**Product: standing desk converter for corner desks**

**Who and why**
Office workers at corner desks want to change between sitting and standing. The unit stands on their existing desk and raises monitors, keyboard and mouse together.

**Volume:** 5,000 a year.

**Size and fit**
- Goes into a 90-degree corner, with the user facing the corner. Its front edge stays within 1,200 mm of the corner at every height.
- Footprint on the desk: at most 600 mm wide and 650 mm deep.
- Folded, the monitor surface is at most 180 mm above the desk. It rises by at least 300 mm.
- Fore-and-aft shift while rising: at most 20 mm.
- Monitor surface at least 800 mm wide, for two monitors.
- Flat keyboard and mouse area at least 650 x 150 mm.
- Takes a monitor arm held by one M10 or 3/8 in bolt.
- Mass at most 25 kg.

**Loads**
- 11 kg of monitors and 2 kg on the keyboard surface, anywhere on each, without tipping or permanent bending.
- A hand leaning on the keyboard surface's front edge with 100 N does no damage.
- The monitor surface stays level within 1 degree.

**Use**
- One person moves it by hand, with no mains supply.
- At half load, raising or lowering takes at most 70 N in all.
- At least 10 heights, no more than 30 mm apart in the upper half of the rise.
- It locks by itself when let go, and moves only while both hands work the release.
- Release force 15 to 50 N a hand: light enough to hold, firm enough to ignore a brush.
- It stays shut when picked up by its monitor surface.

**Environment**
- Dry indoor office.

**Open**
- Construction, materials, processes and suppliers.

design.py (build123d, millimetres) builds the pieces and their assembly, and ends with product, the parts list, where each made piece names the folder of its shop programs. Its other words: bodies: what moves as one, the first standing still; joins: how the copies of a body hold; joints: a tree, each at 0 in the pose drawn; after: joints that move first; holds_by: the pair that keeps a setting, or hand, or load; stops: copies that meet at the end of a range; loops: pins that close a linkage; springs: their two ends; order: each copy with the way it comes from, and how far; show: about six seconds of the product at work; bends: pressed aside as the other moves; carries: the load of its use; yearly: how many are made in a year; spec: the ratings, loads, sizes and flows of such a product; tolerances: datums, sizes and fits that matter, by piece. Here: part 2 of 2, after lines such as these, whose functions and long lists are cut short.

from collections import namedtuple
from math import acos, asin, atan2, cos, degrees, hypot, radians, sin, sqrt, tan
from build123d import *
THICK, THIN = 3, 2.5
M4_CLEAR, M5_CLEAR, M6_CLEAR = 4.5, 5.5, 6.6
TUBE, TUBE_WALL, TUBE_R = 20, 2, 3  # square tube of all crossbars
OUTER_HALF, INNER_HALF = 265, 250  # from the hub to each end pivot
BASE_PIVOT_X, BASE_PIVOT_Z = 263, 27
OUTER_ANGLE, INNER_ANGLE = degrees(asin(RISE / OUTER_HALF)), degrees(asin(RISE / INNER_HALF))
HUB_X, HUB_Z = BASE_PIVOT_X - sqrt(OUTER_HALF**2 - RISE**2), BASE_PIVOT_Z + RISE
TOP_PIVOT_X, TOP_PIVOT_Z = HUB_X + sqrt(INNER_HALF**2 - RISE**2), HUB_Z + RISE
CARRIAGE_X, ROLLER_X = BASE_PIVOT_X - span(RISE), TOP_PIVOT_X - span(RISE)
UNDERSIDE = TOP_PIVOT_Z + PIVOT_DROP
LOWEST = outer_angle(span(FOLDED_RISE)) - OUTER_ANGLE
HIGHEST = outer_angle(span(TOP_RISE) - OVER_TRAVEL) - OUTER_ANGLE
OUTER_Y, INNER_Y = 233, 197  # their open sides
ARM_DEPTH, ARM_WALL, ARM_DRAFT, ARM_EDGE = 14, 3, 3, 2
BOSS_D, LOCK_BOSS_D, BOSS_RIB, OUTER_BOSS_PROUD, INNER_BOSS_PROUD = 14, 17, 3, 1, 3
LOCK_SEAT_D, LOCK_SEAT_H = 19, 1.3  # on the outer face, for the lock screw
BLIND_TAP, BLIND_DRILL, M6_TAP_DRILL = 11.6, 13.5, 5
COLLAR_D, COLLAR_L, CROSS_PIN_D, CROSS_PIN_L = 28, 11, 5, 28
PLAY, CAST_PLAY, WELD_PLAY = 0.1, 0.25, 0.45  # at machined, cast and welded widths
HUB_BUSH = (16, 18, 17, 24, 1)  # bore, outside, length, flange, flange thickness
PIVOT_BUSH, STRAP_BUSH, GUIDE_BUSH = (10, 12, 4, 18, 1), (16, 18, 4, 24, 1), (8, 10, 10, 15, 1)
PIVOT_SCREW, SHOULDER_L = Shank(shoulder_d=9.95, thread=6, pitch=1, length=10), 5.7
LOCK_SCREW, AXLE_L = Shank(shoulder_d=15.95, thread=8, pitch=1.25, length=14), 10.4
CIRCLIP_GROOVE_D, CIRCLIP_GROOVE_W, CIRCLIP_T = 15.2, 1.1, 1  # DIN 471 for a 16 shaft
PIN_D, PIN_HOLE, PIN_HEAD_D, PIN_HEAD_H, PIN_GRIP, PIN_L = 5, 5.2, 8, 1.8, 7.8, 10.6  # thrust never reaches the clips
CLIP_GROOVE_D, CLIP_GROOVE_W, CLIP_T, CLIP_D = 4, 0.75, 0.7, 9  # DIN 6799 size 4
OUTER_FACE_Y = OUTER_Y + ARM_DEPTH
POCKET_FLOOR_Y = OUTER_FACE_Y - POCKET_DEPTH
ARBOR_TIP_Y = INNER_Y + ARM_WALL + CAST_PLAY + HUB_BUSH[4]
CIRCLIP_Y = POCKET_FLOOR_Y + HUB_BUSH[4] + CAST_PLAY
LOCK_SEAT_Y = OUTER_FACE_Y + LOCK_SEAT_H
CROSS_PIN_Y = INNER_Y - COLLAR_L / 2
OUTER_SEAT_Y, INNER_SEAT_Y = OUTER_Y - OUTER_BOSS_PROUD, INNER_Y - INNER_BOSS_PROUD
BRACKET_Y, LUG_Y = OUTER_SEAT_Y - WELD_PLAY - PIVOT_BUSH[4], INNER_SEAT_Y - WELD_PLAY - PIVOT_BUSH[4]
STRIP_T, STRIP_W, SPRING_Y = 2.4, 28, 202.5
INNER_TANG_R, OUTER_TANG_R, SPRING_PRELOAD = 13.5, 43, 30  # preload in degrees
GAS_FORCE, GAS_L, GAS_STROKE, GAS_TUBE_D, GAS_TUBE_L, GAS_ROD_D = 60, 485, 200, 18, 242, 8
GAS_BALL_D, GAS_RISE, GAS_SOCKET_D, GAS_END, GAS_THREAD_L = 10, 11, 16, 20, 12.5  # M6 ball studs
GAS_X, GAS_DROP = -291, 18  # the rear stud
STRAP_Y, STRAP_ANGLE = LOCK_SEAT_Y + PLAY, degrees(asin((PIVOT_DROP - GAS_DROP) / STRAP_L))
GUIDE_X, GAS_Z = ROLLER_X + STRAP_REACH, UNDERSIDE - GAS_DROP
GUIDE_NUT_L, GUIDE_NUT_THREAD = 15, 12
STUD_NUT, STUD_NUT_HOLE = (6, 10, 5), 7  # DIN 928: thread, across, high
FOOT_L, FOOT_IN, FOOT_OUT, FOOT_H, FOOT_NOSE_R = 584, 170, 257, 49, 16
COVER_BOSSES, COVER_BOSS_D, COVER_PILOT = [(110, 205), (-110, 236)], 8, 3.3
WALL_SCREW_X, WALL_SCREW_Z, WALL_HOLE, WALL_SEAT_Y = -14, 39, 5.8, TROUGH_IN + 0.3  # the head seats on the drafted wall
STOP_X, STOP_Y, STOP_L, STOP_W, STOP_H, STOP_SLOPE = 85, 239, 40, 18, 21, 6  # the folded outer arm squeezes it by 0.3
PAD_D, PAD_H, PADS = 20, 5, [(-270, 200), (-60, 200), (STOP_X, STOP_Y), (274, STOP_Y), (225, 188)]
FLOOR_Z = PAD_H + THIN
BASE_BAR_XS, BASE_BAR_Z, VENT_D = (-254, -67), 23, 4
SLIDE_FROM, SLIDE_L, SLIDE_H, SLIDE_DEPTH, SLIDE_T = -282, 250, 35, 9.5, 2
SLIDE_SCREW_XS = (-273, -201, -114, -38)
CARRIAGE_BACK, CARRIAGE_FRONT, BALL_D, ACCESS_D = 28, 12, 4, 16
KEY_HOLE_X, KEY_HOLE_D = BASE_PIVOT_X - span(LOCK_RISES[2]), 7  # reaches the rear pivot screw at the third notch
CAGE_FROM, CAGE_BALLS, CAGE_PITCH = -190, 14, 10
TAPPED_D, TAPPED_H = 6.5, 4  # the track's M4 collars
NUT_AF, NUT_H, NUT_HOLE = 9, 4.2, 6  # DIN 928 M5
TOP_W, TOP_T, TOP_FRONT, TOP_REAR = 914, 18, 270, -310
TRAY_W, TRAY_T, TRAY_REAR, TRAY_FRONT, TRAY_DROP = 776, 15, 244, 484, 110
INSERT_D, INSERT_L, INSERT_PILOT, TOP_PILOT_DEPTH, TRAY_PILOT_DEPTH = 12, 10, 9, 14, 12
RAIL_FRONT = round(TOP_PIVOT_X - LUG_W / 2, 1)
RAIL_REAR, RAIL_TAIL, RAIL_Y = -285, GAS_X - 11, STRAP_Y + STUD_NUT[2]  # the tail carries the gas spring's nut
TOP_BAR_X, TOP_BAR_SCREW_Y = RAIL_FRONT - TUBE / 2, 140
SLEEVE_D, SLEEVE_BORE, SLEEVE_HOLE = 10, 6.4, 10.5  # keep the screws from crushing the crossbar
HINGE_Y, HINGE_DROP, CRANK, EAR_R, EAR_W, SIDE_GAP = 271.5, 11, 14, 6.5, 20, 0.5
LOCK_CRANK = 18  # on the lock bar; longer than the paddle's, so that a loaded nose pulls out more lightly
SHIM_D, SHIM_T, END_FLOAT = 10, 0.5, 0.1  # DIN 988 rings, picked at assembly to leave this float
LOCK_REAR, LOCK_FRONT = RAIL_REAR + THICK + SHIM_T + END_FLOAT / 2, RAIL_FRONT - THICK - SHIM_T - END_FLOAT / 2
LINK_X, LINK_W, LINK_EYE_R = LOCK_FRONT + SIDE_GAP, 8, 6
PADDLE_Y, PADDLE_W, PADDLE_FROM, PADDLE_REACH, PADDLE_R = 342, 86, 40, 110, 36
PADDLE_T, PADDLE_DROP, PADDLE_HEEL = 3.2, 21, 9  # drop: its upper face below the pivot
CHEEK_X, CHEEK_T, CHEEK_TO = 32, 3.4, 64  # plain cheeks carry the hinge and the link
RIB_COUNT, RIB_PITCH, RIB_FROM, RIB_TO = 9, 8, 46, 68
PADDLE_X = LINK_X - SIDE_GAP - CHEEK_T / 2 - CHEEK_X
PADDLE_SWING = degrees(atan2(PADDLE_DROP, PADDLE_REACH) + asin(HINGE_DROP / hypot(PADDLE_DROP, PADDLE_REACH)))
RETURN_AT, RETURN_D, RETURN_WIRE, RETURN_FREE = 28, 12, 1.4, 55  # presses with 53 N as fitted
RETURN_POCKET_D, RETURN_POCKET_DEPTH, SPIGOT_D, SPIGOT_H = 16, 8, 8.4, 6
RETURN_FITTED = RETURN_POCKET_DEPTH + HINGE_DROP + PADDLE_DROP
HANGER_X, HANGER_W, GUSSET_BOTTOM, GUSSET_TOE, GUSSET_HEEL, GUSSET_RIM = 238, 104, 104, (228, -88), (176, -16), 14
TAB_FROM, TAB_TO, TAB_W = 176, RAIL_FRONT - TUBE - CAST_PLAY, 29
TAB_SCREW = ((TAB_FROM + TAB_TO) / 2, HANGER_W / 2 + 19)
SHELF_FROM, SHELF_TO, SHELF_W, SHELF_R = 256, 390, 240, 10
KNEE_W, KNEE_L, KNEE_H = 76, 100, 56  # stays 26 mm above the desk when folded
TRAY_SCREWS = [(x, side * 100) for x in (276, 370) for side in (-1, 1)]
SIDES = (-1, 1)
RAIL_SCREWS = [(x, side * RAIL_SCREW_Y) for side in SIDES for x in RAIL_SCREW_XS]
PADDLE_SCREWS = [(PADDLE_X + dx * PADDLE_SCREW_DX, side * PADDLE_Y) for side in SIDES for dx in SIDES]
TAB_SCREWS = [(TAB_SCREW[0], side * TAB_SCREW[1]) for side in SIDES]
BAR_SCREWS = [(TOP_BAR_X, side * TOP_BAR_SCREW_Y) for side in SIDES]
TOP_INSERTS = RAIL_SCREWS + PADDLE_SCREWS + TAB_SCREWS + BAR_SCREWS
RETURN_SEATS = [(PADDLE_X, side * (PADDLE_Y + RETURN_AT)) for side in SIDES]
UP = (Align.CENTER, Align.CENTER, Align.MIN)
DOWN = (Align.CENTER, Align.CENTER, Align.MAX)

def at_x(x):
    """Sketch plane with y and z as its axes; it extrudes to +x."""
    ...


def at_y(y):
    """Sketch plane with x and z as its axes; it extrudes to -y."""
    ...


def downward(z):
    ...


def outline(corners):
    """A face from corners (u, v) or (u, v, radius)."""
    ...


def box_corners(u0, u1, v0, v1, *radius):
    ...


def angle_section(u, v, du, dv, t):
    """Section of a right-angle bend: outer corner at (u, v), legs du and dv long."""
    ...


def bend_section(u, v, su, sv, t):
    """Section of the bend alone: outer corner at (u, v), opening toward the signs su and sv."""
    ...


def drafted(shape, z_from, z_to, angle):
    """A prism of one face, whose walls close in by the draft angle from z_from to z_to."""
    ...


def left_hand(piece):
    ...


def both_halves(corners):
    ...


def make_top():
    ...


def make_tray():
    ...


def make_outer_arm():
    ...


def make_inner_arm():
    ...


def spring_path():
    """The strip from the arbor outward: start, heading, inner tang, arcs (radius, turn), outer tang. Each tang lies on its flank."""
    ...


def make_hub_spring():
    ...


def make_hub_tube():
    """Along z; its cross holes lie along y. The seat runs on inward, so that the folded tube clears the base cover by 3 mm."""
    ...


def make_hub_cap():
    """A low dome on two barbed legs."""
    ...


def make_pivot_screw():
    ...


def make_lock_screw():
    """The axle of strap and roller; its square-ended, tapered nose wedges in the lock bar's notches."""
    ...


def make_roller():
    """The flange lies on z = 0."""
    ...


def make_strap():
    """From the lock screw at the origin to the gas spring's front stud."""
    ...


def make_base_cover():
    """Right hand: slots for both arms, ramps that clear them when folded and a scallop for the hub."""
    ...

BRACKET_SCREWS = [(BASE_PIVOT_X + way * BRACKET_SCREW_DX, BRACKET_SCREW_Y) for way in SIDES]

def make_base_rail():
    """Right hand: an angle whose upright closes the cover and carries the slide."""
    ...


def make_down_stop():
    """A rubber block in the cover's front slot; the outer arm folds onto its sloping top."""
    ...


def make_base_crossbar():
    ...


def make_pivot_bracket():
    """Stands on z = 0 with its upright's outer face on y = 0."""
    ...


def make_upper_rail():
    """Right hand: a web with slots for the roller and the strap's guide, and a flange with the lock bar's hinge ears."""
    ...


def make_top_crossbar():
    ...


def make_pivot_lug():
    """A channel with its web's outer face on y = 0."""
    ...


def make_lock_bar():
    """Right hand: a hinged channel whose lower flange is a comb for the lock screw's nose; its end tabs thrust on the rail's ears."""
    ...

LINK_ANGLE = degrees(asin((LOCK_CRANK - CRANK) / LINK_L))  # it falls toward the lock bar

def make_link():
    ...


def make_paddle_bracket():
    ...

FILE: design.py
def make_paddle():
    """Turns about the x axis; the blade reaches out along +y."""
    neck = CHEEK_X + CHEEK_T / 2
    with BuildPart() as paddle:
        half = [(neck, -PADDLE_HEEL), (neck, PADDLE_FROM, 4), (PADDLE_W / 2, PADDLE_FROM, 5), (PADDLE_W / 2, PADDLE_REACH, PADDLE_R)]
        add(drafted(outline(half + [(-u, *rest) for u, *rest in reversed(half)]), -PADDLE_DROP, -PADDLE_DROP - PADDLE_T, 2))
        with BuildPart() as cheeks:
            with BuildSketch(at_x(-neck)):
                with BuildLine():
                    crown = CenterArc((0, 0), EAR_R, 65, 107)
                    Polyline(crown @ 1, (-PADDLE_HEEL, -PADDLE_DROP), (CHEEK_TO, -PADDLE_DROP), crown @ 0)
                make_face()
                with Locations((0, 0), (0, -CRANK)):
                    Circle(PIN_HOLE / 2, mode=Mode.SUBTRACT)
            extrude(amount=2 * neck, dir=(1, 0, 0))
            with BuildSketch(Plane.XY.offset(-PADDLE_DROP)), GridLocations(2 * CHEEK_X, 0, 2, 1):
                Rectangle(CHEEK_T, 2 * PADDLE_REACH)
            extrude(amount=PADDLE_DROP + 2 * EAR_R, taper=0.6, mode=Mode.INTERSECT)
        with Locations((0, RETURN_AT, -PADDLE_DROP)):  # hollow spigot for the return spring
            Cone(SPIGOT_D / 2, SPIGOT_D / 2 - 0.4, SPIGOT_H, align=UP)
            Cone(SPIGOT_D / 2 - 2, SPIGOT_D / 2 - 1.8, SPIGOT_H, align=UP, mode=Mode.SUBTRACT)
        with BuildSketch(Plane.XY.offset(-PADDLE_DROP)), Locations((0, (RIB_FROM + RIB_TO) / 2)):
            with GridLocations(RIB_PITCH, 0, RIB_COUNT, 1):
                Rectangle(2.4, RIB_TO - RIB_FROM)
        extrude(amount=0.8, taper=30)
    return paddle.part


def make_lock_pin():
    """The head bears on z = 0; the groove takes an E-clip."""
    with BuildPart() as pin:
        Cylinder(PIN_HEAD_D / 2, PIN_HEAD_H, align=UP)
        Cylinder(PIN_D / 2, PIN_L, align=DOWN)
        chamfer(pin.edges().group_by(Axis.Z)[0] + pin.edges().group_by(Axis.Z)[-1], 0.4)
        with BuildSketch(downward(-PIN_GRIP)):
            Circle(PIN_D)
            Circle(CLIP_GROOVE_D / 2, mode=Mode.SUBTRACT)
        extrude(amount=CLIP_GROOVE_W, mode=Mode.SUBTRACT)
    return pin.part


def make_return_spring():
    with BuildPart() as spring:
        Cylinder(RETURN_D / 2, RETURN_FITTED, align=UP)
        Hole(RETURN_D / 2 - RETURN_WIRE)
    return spring.part


HANGER_FLAT = HANGER_W / 2 - 2 * THICK  # half the web between its bends
BAR_NOTCH_X = RAIL_FRONT + CAST_PLAY
GUSSET = [(HANGER_X - 2 * THICK, -SIDE_GAP), (BAR_NOTCH_X, -SIDE_GAP), (BAR_NOTCH_X, -TUBE),
          (TAB_TO, -TUBE), (TAB_TO, -2 * THICK), (TAB_FROM, -2 * THICK), GUSSET_HEEL, GUSSET_TOE,
          (GUSSET_TOE[0], -GUSSET_BOTTOM), (HANGER_X - 2 * THICK, -GUSSET_BOTTOM)]
RIM_BACK = 6  # the rim stops short of both ends of the slanted edge
SHELF = [(HANGER_X + THICK, HANGER_FLAT), (SHELF_FROM, HANGER_FLAT, 4), (SHELF_FROM, SHELF_W / 2, SHELF_R), (SHELF_TO, SHELF_W / 2, SHELF_R)]


def make_tray_hanger():
    """One blank: a web with two rimmed gussets and a shelf. The gussets are notched for the crossbar and welded round it."""
    side = HANGER_W / 2
    heel, toe = (Vector(x, side, z) for x, z in (GUSSET_HEEL, GUSSET_TOE))
    slant = (toe - heel).normalized()
    with BuildPart() as gusset:
        with BuildSketch(at_y(side)):
            add(outline(GUSSET))
        extrude(amount=THICK, dir=(0, -1, 0))
        with BuildSketch(Plane.XY.offset(-GUSSET_BOTTOM)):
            add(bend_section(HANGER_X, side, -1, -1, THICK))
        extrude(amount=GUSSET_BOTTOM - SIDE_GAP, dir=(0, 0, 1))
        with BuildSketch(at_x(TAB_FROM)):
            add(bend_section(side - THICK, 0, 1, -1, THICK))
            add(outline(box_corners(side + THICK, side + TAB_W, -THICK, 0)))
        extrude(amount=TAB_TO - TAB_FROM, dir=(1, 0, 0))
        with Locations(TAB_SCREW):
            Hole(M6_CLEAR / 2)
        with BuildSketch(Plane(heel + slant * RIM_BACK, x_dir=(0, 1, 0), z_dir=slant)):
            add(bend_section(-THICK, -2 * THICK, 1, 1, THICK))
            add(outline(box_corners(THICK, GUSSET_RIM - THICK, -2 * THICK, -THICK)))
        extrude(amount=(toe - heel).length - 2 * RIM_BACK, dir=slant)
    with BuildPart() as hanger:
        add(gusset.part)
        mirror(about=Plane.XZ)
        with BuildSketch(at_x(HANGER_X - THICK)):
            add(outline(box_corners(-HANGER_FLAT, HANGER_FLAT, THICK - TRAY_DROP, -SIDE_GAP)))
        extrude(amount=THICK, dir=(1, 0, 0))
        with BuildSketch(Plane.XZ):
            add(bend_section(HANGER_X - THICK, -TRAY_DROP - THICK, 1, 1, THICK))
        extrude(amount=HANGER_FLAT, both=True)
        with BuildSketch(Plane.XY.offset(-TRAY_DROP)):
            add(outline(both_halves(SHELF)))
        extrude(amount=THICK, dir=(0, 0, -1))
        with Locations(*TRAY_SCREWS):
            Hole(M6_CLEAR / 2)
    return hanger.part


def make_tray_knee():
    """Welded round the outside of the hanger's lower bend, it carries a leaning hand; the origin is its outer corner."""
    with BuildPart() as knee:
        with BuildSketch(Plane.XZ):
            add(angle_section(0, 0, KNEE_L, KNEE_H, THICK))
        extrude(amount=KNEE_W / 2, both=True)
        fillet(knee.edges().filter_by(Axis.Z).group_by(Axis.X)[-1] + knee.edges().filter_by(Axis.X).group_by(Axis.Z)[-1], SHELF_R)
    return knee.part


# ---------------------------------------------------------------- bought parts

BUTTON_HEADS = {4: (7.6, 2.2, 2.5), 5: (9.5, 2.75, 3), 6: (10.5, 3.3, 4)}  # ISO 7380: across, high, key


def make_button_screw(d, length):
    across, high, key = BUTTON_HEADS[d]
    with BuildPart() as screw:
        with BuildSketch(Plane.XZ):
            with BuildLine():
                Polyline((0.62 * key, high), (0, high), (0, -length), (0.4 * d, -length), (d / 2, 0.1 * d - length),
                         (d / 2, 0), (across / 2, 0), (across / 2, 0.15 * high))
                RadiusArc((0.62 * key, high), (across / 2, 0.15 * high), 0.55 * across)
            make_face()
        revolve(axis=Axis.Z)
        with BuildSketch(downward(high)):
            RegularPolygon(key / 2, 6, major_radius=False)
        extrude(amount=0.6 * high, mode=Mode.SUBTRACT)
    return screw.part


def make_cap_screw():
    """ISO 4762 M6 x 30."""
    with BuildPart() as screw:
        Cylinder(10 / 2, 6, align=UP)
        Cylinder(6 / 2, 30, align=DOWN)
        chamfer(screw.edges().group_by(Axis.Z)[0] + screw.edges().group_by(Axis.Z)[-1], 0.5)
        with BuildSketch(downward(6)):
            RegularPolygon(5 / 2, 6, major_radius=False)
        extrude(amount=3.3, mode=Mode.SUBTRACT)
    return screw.part


def make_sleeve():
    with BuildPart() as sleeve:
        Cylinder(SLEEVE_D / 2, TUBE - TUBE_WALL, align=DOWN)
        Hole(SLEEVE_BORE / 2)
    return sleeve.part


def make_weld_nut(d, across, high):
    with BuildPart() as nut:
        Box(across, across, high, align=UP)
        Hole(d / 2)
    return nut.part


def make_guide_nut():
    """Sleeve nut M6; its head's underside lies on z = 0."""
    with BuildPart() as nut:
        Cylinder(17 / 2, 2, align=UP)
        fillet(nut.edges().group_by(Axis.Z)[-1], 1.2)
        Cylinder(GUIDE_BUSH[0] / 2, GUIDE_NUT_L, align=DOWN)
        chamfer(nut.edges().group_by(Axis.Z)[0], 0.3)
        with Locations((0, 0, -GUIDE_NUT_L)):
            Cylinder(6 / 2, GUIDE_NUT_THREAD, align=UP, mode=Mode.SUBTRACT)
        with BuildSketch(downward(2)):
            RegularPolygon(4 / 2, 6, major_radius=False)
        extrude(amount=4, mode=Mode.SUBTRACT)
    return nut.part


def make_shim():
    with BuildPart() as shim:
        Cylinder(SHIM_D / 2, SHIM_T, align=UP)
        Hole(PIN_D / 2)
    return shim.part


def make_ball_stud():
    """Seats on z = 0."""
    with BuildPart() as stud:
        with BuildSketch():
            RegularPolygon(8 / 2, 6, major_radius=False)
        extrude(amount=0.35 * GAS_RISE)
        Cylinder(0.27 * GAS_BALL_D, GAS_RISE, align=UP)
        Cylinder(6 / 2, GAS_THREAD_L, align=DOWN)  # M6
        with Locations((0, 0, GAS_RISE)):
            Sphere(GAS_BALL_D / 2)
    return stud.part


def gas_spring_half(d, length, bore=0):
    """A ball socket over a stud at the origin, with the tube or rod that runs from it along +x."""
    with BuildPart() as half:
        with Locations((0, 0, GAS_RISE - 0.3 * GAS_BALL_D)):
            Cylinder(GAS_SOCKET_D / 2, GAS_BALL_D, align=UP)
        fillet(half.edges().group_by(Axis.Z)[-1], 0.15 * GAS_BALL_D)
        with Locations(Location((0, 0, GAS_RISE), (0, 90, 0))):
            Cylinder(GAS_BALL_D / 2, GAS_END, align=UP)
            Sphere(GAS_BALL_D / 2 + PLAY, mode=Mode.SUBTRACT)
            with Locations((0, 0, GAS_END + length)):
                Cylinder(d / 2, length, align=DOWN)
                if bore:
                    Cylinder(bore / 2, length - 6, align=DOWN, mode=Mode.SUBTRACT)
    return half.part


def make_gas_tube():
    return gas_spring_half(GAS_TUBE_D, GAS_TUBE_L, GAS_ROD_D + 2 * PLAY)


def make_gas_rod():
    return gas_spring_half(GAS_ROD_D, GAS_L - GAS_STROKE - 2 * GAS_END - GAS_ROD_D)


def make_cover_screw():
    """Pan-head tapping screw 3.9 x 13."""
    with BuildPart() as screw:
        with BuildSketch(Plane.XZ):
            add(outline([(0, 3.2), (0, -13), (0.4, -13), (1.95, -9.9), (1.95, 0), (3.7, 0), (3.7, 3.2, 1.4)]))
        revolve(axis=Axis.Z)
    return screw.part


def make_bush(bore, outside, length, flange, flange_t):
    """Flanged plain bush; the flange seats on z = 0."""
    with BuildPart() as bush:
        Cylinder(outside / 2, length - flange_t, align=DOWN)
        chamfer(bush.edges().group_by(Axis.Z)[0], 0.4)
        Cylinder(flange / 2, flange_t, align=UP)
        Hole(bore / 2)
    return bush.part


def make_insert():
    """Screw-in nut for MDF; its outer thread cuts into the pilot hole."""
    with BuildPart() as insert:
        Cylinder(INSERT_D / 2, INSERT_L, align=DOWN)
        Hole(6 / 2)  # M6
    return insert.part


def make_e_clip():
    with BuildPart() as clip:
        with BuildSketch():
            Circle(CLIP_D / 2)
            Circle(CLIP_GROOVE_D / 2, mode=Mode.SUBTRACT)
            Rectangle(CLIP_D, 0.84 * CLIP_GROOVE_D, align=(Align.MIN, Align.CENTER), mode=Mode.SUBTRACT)
        extrude(amount=CLIP_T)
    return clip.part

def make_circlip():
    """DIN 471, sprung into its groove."""
    inner, back, lug, gap, hole = CIRCLIP_GROOVE_D / 2, 2.2, 3.7, 3.3, 1.7
    eye = (gap + lug) / 2
    with BuildPart() as ring:
        with BuildSketch() as flat:
            with Locations((0, 0.2 * back)):
                Circle(inner + 0.8 * back)
            with Locations((-eye, -0.6 * inner), (eye, -0.6 * inner)):
                Rectangle(lug, inner + lug, align=(Align.CENTER, Align.MAX))
            Circle(inner + lug, mode=Mode.INTERSECT)
            Circle(inner, mode=Mode.SUBTRACT)
            Rectangle(gap, inner + 2 * lug, align=(Align.CENTER, Align.MAX), mode=Mode.SUBTRACT)
            fillet(flat.vertices(), 0.15 * back)
            with Locations(*[(way * eye, -sqrt((inner + lug - hole) ** 2 - eye**2)) for way in SIDES]):
                Circle(hole / 2, mode=Mode.SUBTRACT)
        extrude(amount=CIRCLIP_T)
    return ring.part


def make_cross_pin():
    """Slotted spring pin, ISO 8752."""
    with BuildPart() as pin:
        Cylinder(CROSS_PIN_D / 2, CROSS_PIN_L, align=DOWN)
        chamfer(pin.edges().filter_by(GeomType.CIRCLE), 1, 0.5)
        Hole(CROSS_PIN_D / 2 - 1)
        Box(0.6, CROSS_PIN_D, CROSS_PIN_L, align=(Align.CENTER, Align.MAX, Align.MAX), mode=Mode.SUBTRACT)
    return pin.part


def make_pad():
    with BuildPart() as pad:
        Cone(0.42 * PAD_D, PAD_D / 2, PAD_H, align=DOWN)
    return pad.part


CARRIAGE_H = SLIDE_H - 2 * (SLIDE_T + BALL_D)
BALL_Z = SLIDE_DEPTH - BALL_D / 2 - 1.5


def make_slide_track():
    """Ball slide, fixed part: its back lies on z = 0."""
    cage_xs = [CAGE_FROM + k * CAGE_PITCH for k in range(CAGE_BALLS)]
    with BuildPart() as track:
        with BuildSketch(at_x(SLIDE_FROM)):
            edge, race = SLIDE_H / 2, SLIDE_H / 2 - SLIDE_T
            add(outline([(-edge, 0, 2), (edge, 0, 2), (edge, SLIDE_DEPTH), (race, SLIDE_DEPTH), (race, SLIDE_T),
                         (-race, SLIDE_T), (-race, SLIDE_DEPTH), (-edge, SLIDE_DEPTH)]))
        extrude(amount=SLIDE_L, dir=(1, 0, 0))
        with BuildSketch(Plane.XY.offset(TAPPED_H + PLAY)):
            add(outline(box_corners(cage_xs[0] - CAGE_PITCH / 2, cage_xs[-1] + CAGE_PITCH / 2, -race, race)))
            with Locations(*[(x, 0) for x in cage_xs]):
                Circle(3, mode=Mode.SUBTRACT)
        extrude(amount=0.8)
        with Locations(*[(x, way * (race - BALL_D / 2 + 0.2), BALL_Z) for x in cage_xs for way in SIDES]):
            Sphere(BALL_D / 2)
        with Locations(*[(x, 0) for x in SLIDE_SCREW_XS]):
            Cylinder(TAPPED_D / 2, TAPPED_H, align=UP)
            Hole(4 / 2)  # M4
        with Locations((CARRIAGE_X, 0)):
            Hole(ACCESS_D / 2)
        with Locations((KEY_HOLE_X, 0)):
            Hole(KEY_HOLE_D / 2)
    return track.part


def make_slide_carriage():
    """Ball slide, moving part, with its pivot bore on the z axis."""
    back, face = TAPPED_H + 1.5, LUG_Y - FOOT_IN - THIN
    with BuildPart() as carriage:
        with BuildSketch(Plane.XY.offset(back)):
            add(outline(box_corners(-CARRIAGE_BACK, CARRIAGE_FRONT, -CARRIAGE_H / 2, CARRIAGE_H / 2, 2)))
        extrude(amount=face - back)
        with Locations(((CARRIAGE_FRONT - CARRIAGE_BACK) / 2, 0, SLIDE_DEPTH)):  # lips that cover the races
            Box(CARRIAGE_FRONT + CARRIAGE_BACK, SLIDE_H - 2 * (SLIDE_T + PLAY), 1.2, align=DOWN)
        Cylinder(ACCESS_D / 2, face - PIVOT_BUSH[2] + PIVOT_BUSH[4], align=UP, mode=Mode.SUBTRACT)
        Hole(PIVOT_BUSH[1] / 2)
    return carriage.part


# ---------------------------------------------------------------- assembly

def across(side, x, y, z, way=1, angle=0):
    """A place on one side whose z axis points outward (way 1) or inward (-1), with its x axis sloping by angle."""
    return Plane((x, side * y, z), x_dir=(cos(radians(angle)), 0, sin(radians(angle))), z_dir=(0, side * way, 0)).location


def lengthwise(side, x, y, z, way=1):
    """A place on one side whose z axis points to the front (way 1) or the rear (-1)."""
    return Plane((x, side * y, z), x_dir=(0, -side, 0), z_dir=(way, 0, 0)).location


def facing(side, x, y, z):
    """A place on one side whose y axis points outward."""
    return Location((x, side * y, z), (0, 0, 90 - 90 * side))


def from_below(x, y, z):
    return Location((x, y, z), (180, 0, 0))


HINGE_Z, CRANK_Z, TRAY_Z = UNDERSIDE - HINGE_DROP, UNDERSIDE - HINGE_DROP - CRANK, UNDERSIDE - TRAY_DROP
LOCK_CRANK_Z = HINGE_Z - LOCK_CRANK
PIVOTS = [(BASE_PIVOT_X, OUTER_SEAT_Y, BASE_PIVOT_Z, -1), (CARRIAGE_X, INNER_SEAT_Y, BASE_PIVOT_Z, -1),
          (TOP_PIVOT_X, INNER_SEAT_Y, TOP_PIVOT_Z, -1)]
PIVOT_BUSHES = [(BASE_PIVOT_X, BRACKET_Y, BASE_PIVOT_Z), (CARRIAGE_X, LUG_Y, BASE_PIVOT_Z), (TOP_PIVOT_X, LUG_Y, TOP_PIVOT_Z)]
LOCK_PINS = [(RAIL_REAR, HINGE_Y, HINGE_Z, -1), (RAIL_FRONT, HINGE_Y, HINGE_Z, 1),
             (PADDLE_X - CHEEK_X - CHEEK_T / 2, PADDLE_Y, HINGE_Z, -1), (PADDLE_X + CHEEK_X + CHEEK_T / 2, PADDLE_Y, HINGE_Z, 1),
             (LINK_X + THICK, HINGE_Y, LOCK_CRANK_Z, 1), (LINK_X + THICK, PADDLE_Y, CRANK_Z, 1)]


def clip_way(side, y):
    """Where an E-clip comes from: below on the lock bar, outside on the paddle."""
    return [0, 0, -1] if y == HINGE_Y else [0, side, 0]


def clip_place(side, x, y, z, way):
    return Plane((x - way * (PIN_GRIP + CLIP_T), side * y, z), x_dir=-Vector(clip_way(side, y)), z_dir=(way, 0, 0)).location


if __name__ == "__main__":
    cover, base_rail, upper_rail, lock_bar = make_base_cover(), make_base_rail(), make_upper_rail(), make_lock_bar()
    base_bar, bracket, lug, link = make_base_crossbar(), make_pivot_bracket(), make_pivot_lug(), make_link()
    outer_arm, inner_arm, hub_spring, cap = make_outer_arm(), make_inner_arm(), make_hub_spring(), make_hub_cap()
    pivot_screw, roller, lock_pin, return_spring = make_pivot_screw(), make_roller(), make_lock_pin(), make_return_spring()
    paddle, paddle_bracket, track, carriage = make_paddle(), make_paddle_bracket(), make_slide_track(), make_slide_carriage()
    hub_bush, pivot_bush, insert, pad = make_bush(*HUB_BUSH), make_bush(*PIVOT_BUSH), make_insert(), make_pad()
    e_clip, circlip, cross_pin, cover_screw = make_e_clip(), make_circlip(), make_cross_pin(), make_cover_screw()
    slide_screw, wall_screw, bracket_screw = make_button_screw(4, 6), make_button_screw(5, 14), make_button_screw(5, 10)
    board_screw, cap_screw, sleeve = make_button_screw(6, 14), make_cap_screw(), make_sleeve()
    lock_screw, weld_nut, stud_nut = make_lock_screw(), make_weld_nut(5, NUT_AF, NUT_H), make_weld_nut(*STUD_NUT)
    strap, strap_bush, guide_bush, guide_nut = make_strap(), make_bush(*STRAP_BUSH), make_bush(*GUIDE_BUSH), make_guide_nut()
    gas_tube, gas_rod, ball_stud, down_stop, shim = make_gas_tube(), make_gas_rod(), make_ball_stud(), make_down_stop(), make_shim()
    under_top = Location((0, 0, UNDERSIDE))
    hub_tube_at = across(1, HUB_X, 0, HUB_Z, angle=INNER_ANGLE)

    assembly = Compound(children=[
        Location() * left_hand(base_rail),  # Base rail left-1
        Location() * base_rail,  # Base rail right-1
        *[Location((x, 0, BASE_BAR_Z)) * base_bar for x in BASE_BAR_XS],  # Base crossbar
        Location() * left_hand(cover),  # Base cover left-1
        Location() * cover,  # Base cover right-1
        *[Location((x, s * y, PAD_H)) * pad for s in SIDES for x, y in PADS],  # Pad
        *[Location((STOP_X, s * STOP_Y, FLOOR_Z)) * down_stop for s in SIDES],  # Down stop
        *[from_below(x, s * y, PAD_H) * cover_screw for s in SIDES for x, y in COVER_BOSSES],  # Cover screw
        *[across(s, WALL_SCREW_X, WALL_SEAT_Y, WALL_SCREW_Z) * wall_screw for s in SIDES],  # Wall screw
        *[facing(s, BASE_PIVOT_X, BRACKET_Y, FLOOR_Z) * bracket for s in SIDES],  # Pivot bracket
        *[Location((x, s * y, FLOOR_Z + THICK)) * weld_nut for s in SIDES for x, y in BRACKET_SCREWS],  # Weld nut
        *[across(s, WALL_SCREW_X, FOOT_IN + THIN, WALL_SCREW_Z) * weld_nut for s in SIDES],  # Weld nut
        *[from_below(x, s * y, PAD_H) * bracket_screw for s in SIDES for x, y in BRACKET_SCREWS],  # Bracket screw
        *[across(s, 0, FOOT_IN + THIN, BASE_PIVOT_Z) * track for s in SIDES],  # Slide track
        *[across(s, CARRIAGE_X, FOOT_IN + THIN, BASE_PIVOT_Z) * carriage for s in SIDES],  # Slide carriage
        *[across(s, x, FOOT_IN, BASE_PIVOT_Z, -1) * slide_screw for s in SIDES for x in SLIDE_SCREW_XS],  # Slide screw
        *[across(s, HUB_X, OUTER_Y, HUB_Z, angle=-OUTER_ANGLE) * outer_arm for s in SIDES],  # Outer arm
        *[across(s, HUB_X, INNER_Y, HUB_Z, angle=INNER_ANGLE) * inner_arm for s in SIDES],  # Inner arm
        hub_tube_at * make_hub_tube(),  # Hub tube-1
        *[hub_tube_at * Location((0, -CROSS_PIN_L / 2, s * CROSS_PIN_Y), (90, 0, 0)) * cross_pin for s in SIDES],  # Cross pin
        *[across(-1, HUB_X, y, HUB_Z) * hub_spring for y in (SPRING_Y, -SPRING_Y - STRIP_W)],  # Hub spring
        *[across(s, HUB_X, y, HUB_Z, way) * hub_bush for s in SIDES for y, way in ((ARBOR_TIP_Y, -1), (POCKET_FLOOR_Y, 1))],  # Hub bush
        *[across(s, HUB_X, CIRCLIP_Y, HUB_Z) * circlip for s in SIDES],  # Circlip
        *[across(s, HUB_X, OUTER_FACE_Y, HUB_Z, angle=-OUTER_ANGLE) * cap for s in SIDES],  # Hub cap
        *[across(s, *at) * pivot_screw for s in SIDES for at in PIVOTS],  # Pivot screw
        *[across(s, *at) * pivot_bush for s in SIDES for at in PIVOT_BUSHES],  # Pivot bush
        *[across(s, ROLLER_X, LOCK_SEAT_Y, TOP_PIVOT_Z) * lock_screw for s in SIDES],  # Lock screw
        *[across(s, ROLLER_X, LOCK_SEAT_Y + AXLE_L - 2 * PLAY, TOP_PIVOT_Z, -1) * roller for s in SIDES],  # Roller
        *[across(s, ROLLER_X, STRAP_Y, TOP_PIVOT_Z, angle=STRAP_ANGLE) * strap for s in SIDES],  # Strap
        *[across(s, ROLLER_X, STRAP_Y + THICK, TOP_PIVOT_Z) * strap_bush for s in SIDES],  # Strap bush
        *[across(s, GUIDE_X, STRAP_Y + THICK + GUIDE_BUSH[4], GAS_Z, -1) * guide_bush for s in SIDES],  # Guide bush
        *[across(s, GUIDE_X, STRAP_Y + THICK + GUIDE_NUT_L, GAS_Z) * guide_nut for s in SIDES],  # Guide nut
        *[across(s, GAS_X, STRAP_Y, GAS_Z) * stud_nut for s in SIDES],  # Stud nut
        *[across(s, GAS_X, STRAP_Y, GAS_Z, -1) * ball_stud for s in SIDES],  # Gas spring tube stud
        *[across(s, GAS_X, STRAP_Y, GAS_Z, -1) * gas_tube for s in SIDES],  # Gas spring tube
        *[across(s, GUIDE_X, STRAP_Y, GAS_Z, -1, 180) * gas_rod for s in SIDES],  # Gas spring rod
        *[across(s, GUIDE_X, STRAP_Y, GAS_Z, -1) * ball_stud for s in SIDES],  # Gas spring rod stud
        under_top * left_hand(upper_rail),  # Upper rail left-1
        under_top * upper_rail,  # Upper rail right-1
        Location((TOP_BAR_X, 0, UNDERSIDE - TUBE / 2)) * make_top_crossbar(),  # Top crossbar-1
        *[facing(s, TOP_PIVOT_X, LUG_Y, UNDERSIDE) * lug for s in SIDES],  # Pivot lug
        under_top * make_top(),  # Top-1
        Location((0, 0, TRAY_Z)) * make_tray(),  # Tray-1
        under_top * make_tray_hanger(),  # Tray hanger-1
        Location((HANGER_X - 2 * THICK, 0, TRAY_Z - 2 * THICK)) * make_tray_knee(),  # Tray knee-1
        *[from_below(x, y, UNDERSIDE) * insert for x, y in TOP_INSERTS],  # Insert
        *[from_below(x, y, TRAY_Z) * insert for x, y in TRAY_SCREWS],  # Insert
        *[from_below(x, y, UNDERSIDE - THICK) * board_screw for x, y in RAIL_SCREWS + PADDLE_SCREWS + TAB_SCREWS],  # Board screw
        *[from_below(x, y, TRAY_Z - THICK) * board_screw for x, y in TRAY_SCREWS],  # Board screw
        *[Location((x, y, UNDERSIDE)) * sleeve for x, y in BAR_SCREWS],  # Sleeve
        *[from_below(x, y, UNDERSIDE - TUBE) * cap_screw for x, y in BAR_SCREWS],  # Crossbar screw
        under_top * left_hand(lock_bar),  # Lock bar left-1
        under_top * lock_bar,  # Lock bar right-1
        *[facing(s, PADDLE_X, PADDLE_Y, UNDERSIDE) * paddle_bracket for s in SIDES],  # Paddle bracket
        *[facing(s, PADDLE_X, PADDLE_Y, HINGE_Z) * paddle for s in SIDES],  # Paddle
        *[Location((x, y, HINGE_Z - PADDLE_DROP)) * return_spring for x, y in RETURN_SEATS],  # Return spring
        *[lengthwise(s, LINK_X, (HINGE_Y + PADDLE_Y) / 2, (CRANK_Z + LOCK_CRANK_Z) / 2) * Location((0, 0, 0), (0, 0, s * LINK_ANGLE)) * link for s in SIDES],  # Link
        *[lengthwise(s, *at) * lock_pin for s in SIDES for at in LOCK_PINS],  # Lock pin
        *[clip_place(s, *at) * e_clip for s in SIDES for at in LOCK_PINS],  # E-clip
        *[lengthwise(s, x - way * THICK, y, z, -way) * shim for s in SIDES for x, y, z, way in LOCK_PINS[:2]],  # Shim
    ])


# ---------------------------------------------------------------- product

def copies(name, *numbers):
    return [f"{name}-{n}" for n in numbers]


def put(names, way, travel):
    return {"put": names, "from": way, "travel": travel}


def uncovered(step):
    """A step for which the base covers are slid up the arms."""
    return {**step, "aside": {f"Base cover {hand}-1": [0, 0, 40] for hand in ("left", "right")}}


def made(name, material, finish, **more):
    return {name: {"folder": name.lower().replace(" ", "_"), "material": material, "finish": finish, **more}}


def thread(male, d, pitch, start, end):
    return {"male": male, "d": d, "pitch": pitch, "from": list(start), "to": list(end)}


def tapped(size, x, z_from, z_to):
    return thread(False, size.thread, size.pitch, (x, 0, z_from), (x, 0, z_to))

class Side:
    """The copies, joints and assembly steps of the left (s = -1) or right (s = 1) half."""

    def __init__(self, s):
        self.s, self.name, self.k = s, "left" if s < 0 else "right", (s + 1) // 2
        self.outward, self.inward = [0, s, 0], [0, -s, 0]
        self.rail_nut = f"Weld nut-{5 + self.k}"

    def all(self, piece, each):
        return copies(piece, *range(self.k * each + 1, (self.k + 1) * each + 1))

    def one(self, piece):
        return self.all(piece, 1)[0]

    def handed(self, piece):
        return f"{piece} {self.name}-1"

    def at(self, x, y, z):
        return [x, self.s * y, z]

    def bodies(self):
        screws, bushes = self.all("Pivot screw", 3), self.all("Pivot bush", 3)
        pins, clips = self.all("Lock pin", 6), self.all("E-clip", 6)
        return {f"{self.name} outer arm": [self.one("Outer arm"), self.one("Hub cap"), *self.all("Hub bush", 2), screws[0], self.one("Lock screw")],
                f"{self.name} carriage": [self.one("Slide carriage"), bushes[1]],
                f"{self.name} roller": [self.one("Roller")],
                f"{self.name} strap": [*map(self.one, ("Strap", "Strap bush", "Guide bush", "Guide nut", "Gas spring rod", "Gas spring rod stud"))],
                f"{self.name} lock bar": [self.handed("Lock bar")],
                f"{self.name} paddle": [self.one("Paddle")],
                f"{self.name} link": [self.one("Link"), *pins[4:], *clips[4:]]}

    def joins(self):
        bushes, screws = self.all("Pivot bush", 3), [self.one("Lock screw"), *self.all("Pivot screw", 3)]
        arms = [self.one(arm) for arm in ("Outer arm", "Outer arm", "Inner arm", "Inner arm")]
        return [*[[self.handed("Base rail"), bar, "weld"] for bar in copies("Base crossbar", 1, 2)],  # MIG fillets
                [self.handed("Upper rail"), "Top crossbar-1", "weld"], [self.one("Pivot lug"), "Top crossbar-1", "weld"],
                *[[nut, self.one("Pivot bracket"), "weld"] for nut in self.all("Weld nut", 2)],  # projection welds
                [self.rail_nut, self.handed("Base rail"), "weld"], [self.one("Stud nut"), self.handed("Upper rail"), "weld"],
                *[[screw, arm, "glue"] for screw, arm in zip(screws, arms)],  # medium thread lock
                [self.one("Guide nut"), self.one("Gas spring rod stud"), "glue"], [self.one("Stud nut"), self.one("Gas spring tube stud"), "glue"],
                [self.one("Down stop"), self.handed("Base rail"), "glue"],  # contact adhesive
                [self.one("Inner arm"), "Hub tube-1", "press"], [self.one("Strap bush"), self.one("Strap"), "press"],
                *[[pad, self.handed("Base rail"), "glue"] for pad in self.all("Pad", len(PADS))],  # self-adhesive
                *[[bush, self.one("Outer arm"), "press"] for bush in self.all("Hub bush", 2)],
                *[[bush, self.one(seat), "press"] for bush, seat in zip(bushes, ("Pivot bracket", "Slide carriage", "Pivot lug"))],
                [self.one("Cross pin"), self.one("Inner arm"), "press"], [self.one("Cross pin"), "Hub tube-1", "press"],
                [self.one("Hub cap"), self.one("Outer arm"), "snap"],
                [self.one("Circlip"), "Hub tube-1", "snap"]]

    def joints(self):
        def joint(name, on, at, axis, **more):
            return {"name": f"{self.name} {name}", "type": "hinge", "on": on, "moves": f"{self.name} {name}", "at": self.at(*at), "axis": axis, **more}
        return [joint("carriage", "base", (CARRIAGE_X, LUG_Y, BASE_PIVOT_Z), [1, 0, 0], type="slide"),
                joint("roller", f"{self.name} outer arm", (ROLLER_X, RAIL_Y, TOP_PIVOT_Z), [0, 1, 0]),
                joint("strap", "top", (GUIDE_X, STRAP_Y, GAS_Z), [1, 0, 0], type="slide"),
                joint("paddle", "top", (PADDLE_X, PADDLE_Y, HINGE_Z), [self.s, 0, 0], range=[0, PADDLE_SWING]),
                joint("link", f"{self.name} paddle", (LINK_X, PADDLE_Y, CRANK_Z), [self.s, 0, 0]),
                joint("lock bar", "top", (LOCK_FRONT, HINGE_Y, HINGE_Z), [self.s, 0, 0])]

    def loops(self):
        return [{"between": [f"{self.name} carriage", "inner arms"], "at": self.at(CARRIAGE_X, LUG_Y, BASE_PIVOT_Z), "axis": [0, 1, 0]},
                {"between": ["top", f"{self.name} roller"], "type": "slot", "along": [1, 0, 0], "at": self.at(ROLLER_X, RAIL_Y, TOP_PIVOT_Z), "axis": [0, 1, 0]},
                {"between": [f"{self.name} strap", f"{self.name} outer arm"], "at": self.at(ROLLER_X, STRAP_Y, TOP_PIVOT_Z), "axis": [0, 1, 0]},
                {"between": [f"{self.name} link", f"{self.name} lock bar"], "at": self.at(LINK_X, HINGE_Y, LOCK_CRANK_Z), "axis": [1, 0, 0]}]

    def springs(self):
        y, start = SPRING_Y + STRIP_W / 2, spring_path()[0]
        inner = self.at(HUB_X + start.X, y, HUB_Z + start.Y)
        outer = self.at(HUB_X - OUTER_TANG_R * cos(radians(INNER_ANGLE)), y, HUB_Z - OUTER_TANG_R * sin(radians(INNER_ANGLE)))
        seat = RETURN_SEATS[self.k]
        return [{"copy": self.one("Hub spring"), "from": [f"{self.name} outer arm", inner], "to": ["inner arms", outer]},
                {"copy": self.one("Return spring"), "from": [f"{self.name} paddle", [*seat, HINGE_Z - PADDLE_DROP]],
                 "to": ["top", [*seat, UNDERSIDE + RETURN_POCKET_DEPTH]]}]

    def frame_steps(self):
        """The X-frame goes on the hub tube; then the cover is threaded over the arms' ends."""
        arm, hub_bushes = f"{self.name} bushed arm", self.all("Hub bush", 2)
        pin_way = [-sin(radians(INNER_ANGLE)), 0, cos(radians(INNER_ANGLE))]
        # The inner arms are pressed on in one jig, and each is cross drilled together with the tube
        return [put([self.one("Inner arm")], self.outward, 70), put([self.one("Cross pin")], pin_way, 50),
                {"group": arm, "steps": [{"put": [self.one("Outer arm")]}, put([self.one("Hub spring")], self.inward, 40),
                                         put(hub_bushes[:1], self.inward, 25), put(hub_bushes[1:], self.outward, 30)]},
                put([f"@{arm}"], self.outward, 60), put([self.one("Circlip")], self.outward, 20), put([self.one("Hub cap")], self.outward, 25),
                {"put": [self.handed("Base cover")], "path": [[9, 0, 0], [0, 0, -60]]}]

    def bracket_steps(self):
        bracket = f"{self.name} bracket"
        return [{"group": bracket, "steps": [{"put": [self.one("Pivot bracket")]}, put(self.all("Weld nut", 2), ABOVE, 10),
                                             put(self.all("Pivot bush", 3)[:1], self.outward, 15)]},
                put([f"@{bracket}"], ABOVE, 30), put(self.all("Bracket screw", 2), BELOW, 15)]

    def slide_steps(self):
        slide = f"{self.name} slide"
        return [{"group": slide, "steps": [{"put": [self.one("Slide track"), self.one("Slide carriage")]},
                                           put(self.all("Pivot bush", 3)[1:2], self.outward, 15)]},
                uncovered(put([f"@{slide}"], self.inward, 40)), uncovered(put(self.all("Pivot screw", 3)[1:2], self.inward, 50))]

    def foot_steps(self):
        """Front pivot and slide are screwed up in the open, before the cover is let down on its rail."""
        over_rail = [[0, -self.s * 18, 0], [0, 0, 32], [0, -self.s * 70, 0]]
        return [uncovered({"put": self.all("Pivot screw", 3)[:1], "path": over_rail}), uncovered(put(self.all("Slide screw", 4), self.inward, 12))]

    def rail_steps(self):
        """The gas spring goes in last; at full height it is pushed in by only 3 mm."""
        strap = f"{self.name} bushed strap"
        return [put(self.all("Pivot screw", 3)[2:], self.inward, 40), put([self.one("Guide bush")], self.inward, 20),
                {"group": strap, "steps": [{"put": [self.one("Strap")]}, put([self.one("Strap bush")], self.outward, 10)]},
                put([f"@{strap}"], BELOW, 60), put([self.one("Roller")], self.outward, 30), put([self.one("Lock screw")], self.outward, 40),
                put([self.one(f"Gas spring {part}") for part in GAS_PARTS], self.inward, 20), put([self.one("Guide nut")], self.outward, 30)]

    def lock_steps(self):
        pins, clips = self.all("Lock pin", 6), self.all("E-clip", 6)
        steps = [put([self.handed("Lock bar")], self.outward, 30), put(self.all("Shim", 2), self.outward, 20),
                 put([self.one("Return spring")], BELOW, 45), put([self.one("Paddle")], BELOW, 40), put([self.one("Link")], BELOW, 25)]
        for pin, clip, (_, y, _, way) in zip(pins, clips, LOCK_PINS):
            steps += [put([pin], [way, 0, 0], 15), put([clip], clip_way(self.s, y), 12)]
        return steps


LEFT, RIGHT = HALVES = Side(-1), Side(1)
BELOW, ABOVE = [0, 0, -1], [0, 0, 1]
STEEL, LOCK_STEEL, PAINT, PLASTIC = "mild steel S235", "structural steel S355", "black paint", "black plastic"
RAIL_STEEL = "high-strength steel S500MC"  # the upper rails' hinge ears carry the base
BLACK_ZINC = "blackened steel"  # zinc plated and black passivated
UNLOCKED = {"left paddle": PADDLE_SWING, "right paddle": PADDLE_SWING}
LOCKED = {"left paddle": 0, "right paddle": 0}
RATED = {"Top-1": 125, "Tray-1": 23}  # newtons: 12.7 kg and 2.3 kg
SLIDE = f"ball slide {SLIDE_H} x {SLIDE_L} with short carriage, 40 kg"  # ordered with M4 collars and a bored carriage

GAS_SPRING = f"gas spring 8/18, stroke {GAS_STROKE}, length {GAS_L}, {GAS_FORCE} N, ball sockets, damped both ways in any position"
BALL_STUD = {"material": "zinc steel", "finish": "zinc steel", "grams": 9.2, "threads": [thread(True, 6, 1, (0, 0, 0), (0, 0, -GAS_THREAD_L))]}
GAS_PARTS = {"tube stud": BALL_STUD, "tube": {"material": STEEL, "finish": PAINT, "grams": 150},
             "rod": {"material": "steel C35", "finish": "chrome", "grams": 107}, "rod stud": BALL_STUD}

product = {
    "name": "Corner standing desk converter",
    "yearly": 5000,
    "pieces": {
        **made("Top", "MDF", PAINT), **made("Tray", "MDF", PAINT),
        **made("Outer arm", "aluminium A380", PAINT, threads=[
            tapped(LOCK_SCREW, -OUTER_HALF, -OUTER_BOSS_PROUD, ARM_DEPTH + LOCK_SEAT_H),
            tapped(PIVOT_SCREW, OUTER_HALF, -OUTER_BOSS_PROUD, ARM_DEPTH)]),
        **made("Inner arm", "aluminium A380", PAINT, threads=[
            tapped(PIVOT_SCREW, -INNER_HALF, -INNER_BOSS_PROUD, ARM_DEPTH),
            tapped(PIVOT_SCREW, INNER_HALF, -INNER_BOSS_PROUD, BLIND_TAP - INNER_BOSS_PROUD)]),
        **{name: made(name, "bolt steel 23MnB4", BLACK_ZINC, threads=[
            thread(True, size.thread, size.pitch, (0, 0, -size.pitch), (0, 0, -size.length))])[name]
           for name, size in (("Pivot screw", PIVOT_SCREW), ("Lock screw", LOCK_SCREW))},
        **{name: made(name, STEEL, PAINT)[name] for name in (
            "Base rail left", "Base rail right", "Base crossbar", "Top crossbar", "Pivot lug", "Pivot bracket",
            "Tray hanger", "Tray knee", "Hub tube", "Link", "Strap", "Paddle bracket")},
        **{name: made(name, RAIL_STEEL, PAINT)[name] for name in ("Upper rail left", "Upper rail right")},
        **{name: made(name, LOCK_STEEL, PAINT)[name] for name in ("Lock bar left", "Lock bar right")},
        **made("Base cover left", "ABS", PLASTIC), **made("Base cover right", "ABS", PLASTIC), **made("Hub cap", "ABS", PLASTIC),
        **made("Paddle", "PA6-GF30", PLASTIC), **made("Down stop", "rubber EPDM", "black rubber"),
        **made("Roller", "sintered steel", "oiled steel"),
        **made("Hub spring", "spring steel", "blackened steel"), **made("Return spring", "spring steel", "blackened steel"),
        **made("Lock pin", "cold-heading steel C10C", BLACK_ZINC),
        "Slide track": {"bought": SLIDE, "material": "mild steel", "finish": "blackened steel", "grams": 210,
                        "threads": [thread(False, 4, 0.7, (x, 0, 0), (x, 0, TAPPED_H)) for x in SLIDE_SCREW_XS]},
        "Slide carriage": {"bought": SLIDE, "material": "mild steel", "finish": "blackened steel", "grams": 85},
        **{f"Gas spring {part}": {"bought": GAS_SPRING, **more} for part, more in GAS_PARTS.items()},
        **{name: {"bought": "flanged plain bush {} x {} x {}, flange {}, plastic".format(*size), "material": "filled pa6 with solid lubricant",
                  "finish": "dark grey plastic", "grams": grams}
           for name, size, grams in (("Hub bush", HUB_BUSH, 1.6), ("Pivot bush", PIVOT_BUSH, 0.4), ("Strap bush", STRAP_BUSH, 0.6), ("Guide bush", GUIDE_BUSH, 0.5))},
        "Guide nut": {"bought": f"sleeve nut M6 x {GUIDE_NUT_L}, flat head 17, hexagon socket 4, steel", "material": STEEL, "finish": "blackened steel",
                      "grams": 6.8, "threads": [thread(False, 6, 1, (0, 0, -GUIDE_NUT_L), (0, 0, GUIDE_NUT_THREAD - GUIDE_NUT_L))]},
        "Stud nut": {"bought": "square weld nut DIN 928 M6", "material": "mild steel", "finish": PAINT, "grams": 3,
                     "threads": [thread(False, 6, 1, (0, 0, 0), (0, 0, STUD_NUT[2]))]},
        "Shim": {"bought": "shim ring 5 x 10 x 0.5, steel, DIN 988", "material": "steel strip, cold rolled", "finish": "steel", "grams": 0.23},
        "Cross pin": {"bought": "slotted spring pin ISO 8752 5 x 28, heavy duty, 17.54 kN", "material": "spring steel",
                      "finish": "oiled spring steel", "grams": 2.6},
        "Circlip": {"bought": "shaft circlip DIN 471 16 x 1, groove 15.2 x 1.1", "material": "spring steel",
                    "finish": "blackened spring steel", "grams": 0.8},
        "Insert": {"bought": "screw-in insert nut for MDF, M6 x 10, 12 outside", "material": "zinc alloy", "finish": "zinc", "grams": 3,
                   "threads": [thread(False, 6, 1, (0, 0, -INSERT_L), (0, 0, 0)), thread(True, INSERT_D, -3.5, (0, 0, 0), (0, 0, -INSERT_L))]},
        "E-clip": {"bought": "DIN6799 4"},
        "Pad": {"bought": f"FOOT {PAD_D}x{PAD_H}"},
        "Cover screw": {"bought": "TAPPING 3.9x13"},
        "Weld nut": {"bought": "square weld nut DIN 928 M5", "material": "mild steel", "finish": PAINT, "grams": 2,
                     "threads": [thread(False, 5, 0.8, (0, 0, 0), (0, 0, NUT_H))]},
        "Sleeve": {"bought": "steel spacer sleeve 6.4 x 10 x 18", "material": "mild steel", "finish": "zinc steel", "grams": 6.5},
        **{name: {"bought": size, "finish": "blackened steel"} for name, size in (
            ("Slide screw", "ISO7380 M4x6"), ("Wall screw", "ISO7380 M5x14"), ("Bracket screw", "ISO7380 M5x10"),
            ("Board screw", "ISO7380 M6x14"), ("Crossbar screw", "ISO4762 M6x30"))},
    },
    "bodies": {
        "base": ["Base rail left-1", "Base rail right-1"],
        "inner arms": ["Hub tube-1", *[copy for half in HALVES for copy in (
            half.one("Inner arm"), half.one("Cross pin"), half.one("Circlip"), half.one("Hub spring"), *half.all("Pivot screw", 3)[1:])]],
        "top": ["Top-1", "Tray-1", "Tray hanger-1", "Tray knee-1", "Top crossbar-1",
                *copies("Insert", *range(1, 19)), *copies("Board screw", *range(1, 17)),
                *[copy for half in HALVES for copy in (
                    half.handed("Upper rail"), half.one("Pivot lug"), half.all("Pivot bush", 3)[2], half.one("Paddle bracket"),
                    half.one("Crossbar screw"), half.one("Sleeve"), half.one("Return spring"), *half.all("Shim", 2),
                    half.one("Stud nut"), half.one("Gas spring tube stud"), half.one("Gas spring tube"),
                    *half.all("Lock pin", 6)[:4], *half.all("E-clip", 6)[:4])]],
        **LEFT.bodies(), **RIGHT.bodies(),
    },
    "joins": [["Tray hanger-1", "Top crossbar-1", "weld"], ["Tray knee-1", "Tray hanger-1", "weld"], *LEFT.joins(), *RIGHT.joins()],
    "joints": [
        # Both lock bars hold the lift, and only at their thirteen notches
        {"name": "lift", "type": "hinge", "on": "base", "moves": "left outer arm", "at": LEFT.at(BASE_PIVOT_X, BRACKET_Y, BASE_PIVOT_Z),
         "axis": [0, 1, 0], "range": [LOWEST, HIGHEST], "after": UNLOCKED, "holds_by": ["Lock bar left-1", "Lock screw-1"]},
        {"name": "left hub", "type": "hinge", "on": "left outer arm", "moves": "inner arms", "at": LEFT.at(HUB_X, OUTER_Y, HUB_Z), "axis": [0, 1, 0]},
        {"name": "right hub", "type": "hinge", "on": "inner arms", "moves": "right outer arm", "at": RIGHT.at(HUB_X, OUTER_Y, HUB_Z), "axis": [0, 1, 0]},
        {"name": "top pivot", "type": "hinge", "on": "inner arms", "moves": "top", "at": LEFT.at(TOP_PIVOT_X, LUG_Y, TOP_PIVOT_Z), "axis": [0, 1, 0]},
        *LEFT.joints(), *RIGHT.joints(),
    ],
    "loops": [{"between": ["base", "right outer arm"], "at": RIGHT.at(BASE_PIVOT_X, BRACKET_Y, BASE_PIVOT_Z), "axis": [0, 1, 0]},
              *LEFT.loops(), *RIGHT.loops()],
    # The lift's stops act on both sides alike
    "stops": [{"joint": "lift", "at": LOWEST, "between": ["Outer arm-1", "Down stop-1"]},
              {"joint": "lift", "at": HIGHEST, "between": ["Roller-1", "Upper rail left-1"]},
              *[{"joint": f"{half.name} paddle", "at": PADDLE_SWING, "between": [half.one("Paddle"), "Top-1"]} for half in HALVES],
              *[{"joint": f"{half.name} paddle", "at": 0, "between": [half.handed("Lock bar"), half.one("Lock screw")]} for half in HALVES]],
    "bends": [[half.one("Down stop"), half.one("Outer arm")] for half in HALVES],
    "springs": LEFT.springs() + RIGHT.springs(),
    "order": [
        {"group": "base frame", "steps": [
            {"put": copies("Base crossbar", 1, 2)}, *[put([half.handed("Base rail")], half.outward, 30) for half in HALVES],
            *[put([half.rail_nut], half.outward, 10) for half in HALVES], *LEFT.bracket_steps(), *RIGHT.bracket_steps(),
            put(copies("Pad", *range(1, 2 * len(PADS) + 1)), BELOW, 10), put(copies("Down stop", 1, 2), ABOVE, 30)]},
        {"group": "hanger", "steps": [{"put": ["Tray hanger-1"]}, put(["Tray knee-1"], BELOW, 100)]},
        {"group": "upper frame", "steps": [
            {"put": ["Top crossbar-1"]}, *[put([half.handed("Upper rail")], half.outward, 30) for half in HALVES],
            *[put([half.one("Stud nut")], half.inward, 10) for half in HALVES],
            put(copies("Pivot lug", 1, 2), [1, 0, 0], 40), put(["@hanger"], BELOW, 30),
            *[put(half.all("Pivot bush", 3)[2:], half.outward, 15) for half in HALVES]]},
        {"group": "top board", "steps": [{"put": ["Top-1"]}, put(copies("Insert", *range(1, 15)), BELOW, 15)]},
        {"group": "tray board", "steps": [{"put": ["Tray-1"]}, put(copies("Insert", *range(15, 19)), BELOW, 15)]},
        {"put": ["Hub tube-1"]}, *LEFT.frame_steps(), *RIGHT.frame_steps(), *LEFT.slide_steps(), *RIGHT.slide_steps(),
        uncovered(put(["@base frame"], BELOW, 60)), *LEFT.foot_steps(), *RIGHT.foot_steps(),
        *[put([half.one("Wall screw")], half.outward, 80) for half in HALVES], put(copies("Cover screw", 1, 2, 3, 4), BELOW, 20),
        put(["@upper frame"], ABOVE, 80), *LEFT.rail_steps(), *RIGHT.rail_steps(),
        put(copies("Sleeve", 1, 2), ABOVE, 25), put(["@top board"], ABOVE, 30), put(copies("Paddle bracket", 1, 2), BELOW, 20),
        put(copies("Board screw", *range(1, 13)), BELOW, 20), put(copies("Crossbar screw", 1, 2), BELOW, 40),
        *LEFT.lock_steps(), *RIGHT.lock_steps(),
        {"put": ["@tray board"], "path": [[0, 0, 5], [200, 0, 0]]}, put(copies("Board screw", *range(13, 17)), BELOW, 20),
    ],
    "show": [{"move": UNLOCKED, "seconds": 0.6}, {"move": {"lift": LOWEST}, "seconds": 2}, {"move": {"lift": HIGHEST}, "seconds": 2.2},
             {"move": {"lift": 0}, "seconds": 0.6}, {"move": LOCKED, "seconds": 0.6}],
    "carries": [{"on": [copy], "newtons": newtons} for copy, newtons in RATED.items()],
    "tolerances": {"together": [["Hub tube", "Inner arm"]]},
    "spec": {"size": [TRAY_FRONT - TOP_REAR, TOP_W, UNDERSIDE + TOP_T], "grams": 21900,
             "loads": [{"on": copy, "newtons": newtons, "way": BELOW} for copy, newtons in RATED.items()],
             "work": [{"drive": f"{half.name} paddle", "by": "hand", "out": f"{half.name} lock bar", "travel": PADDLE_SWING} for half in HALVES]},
}
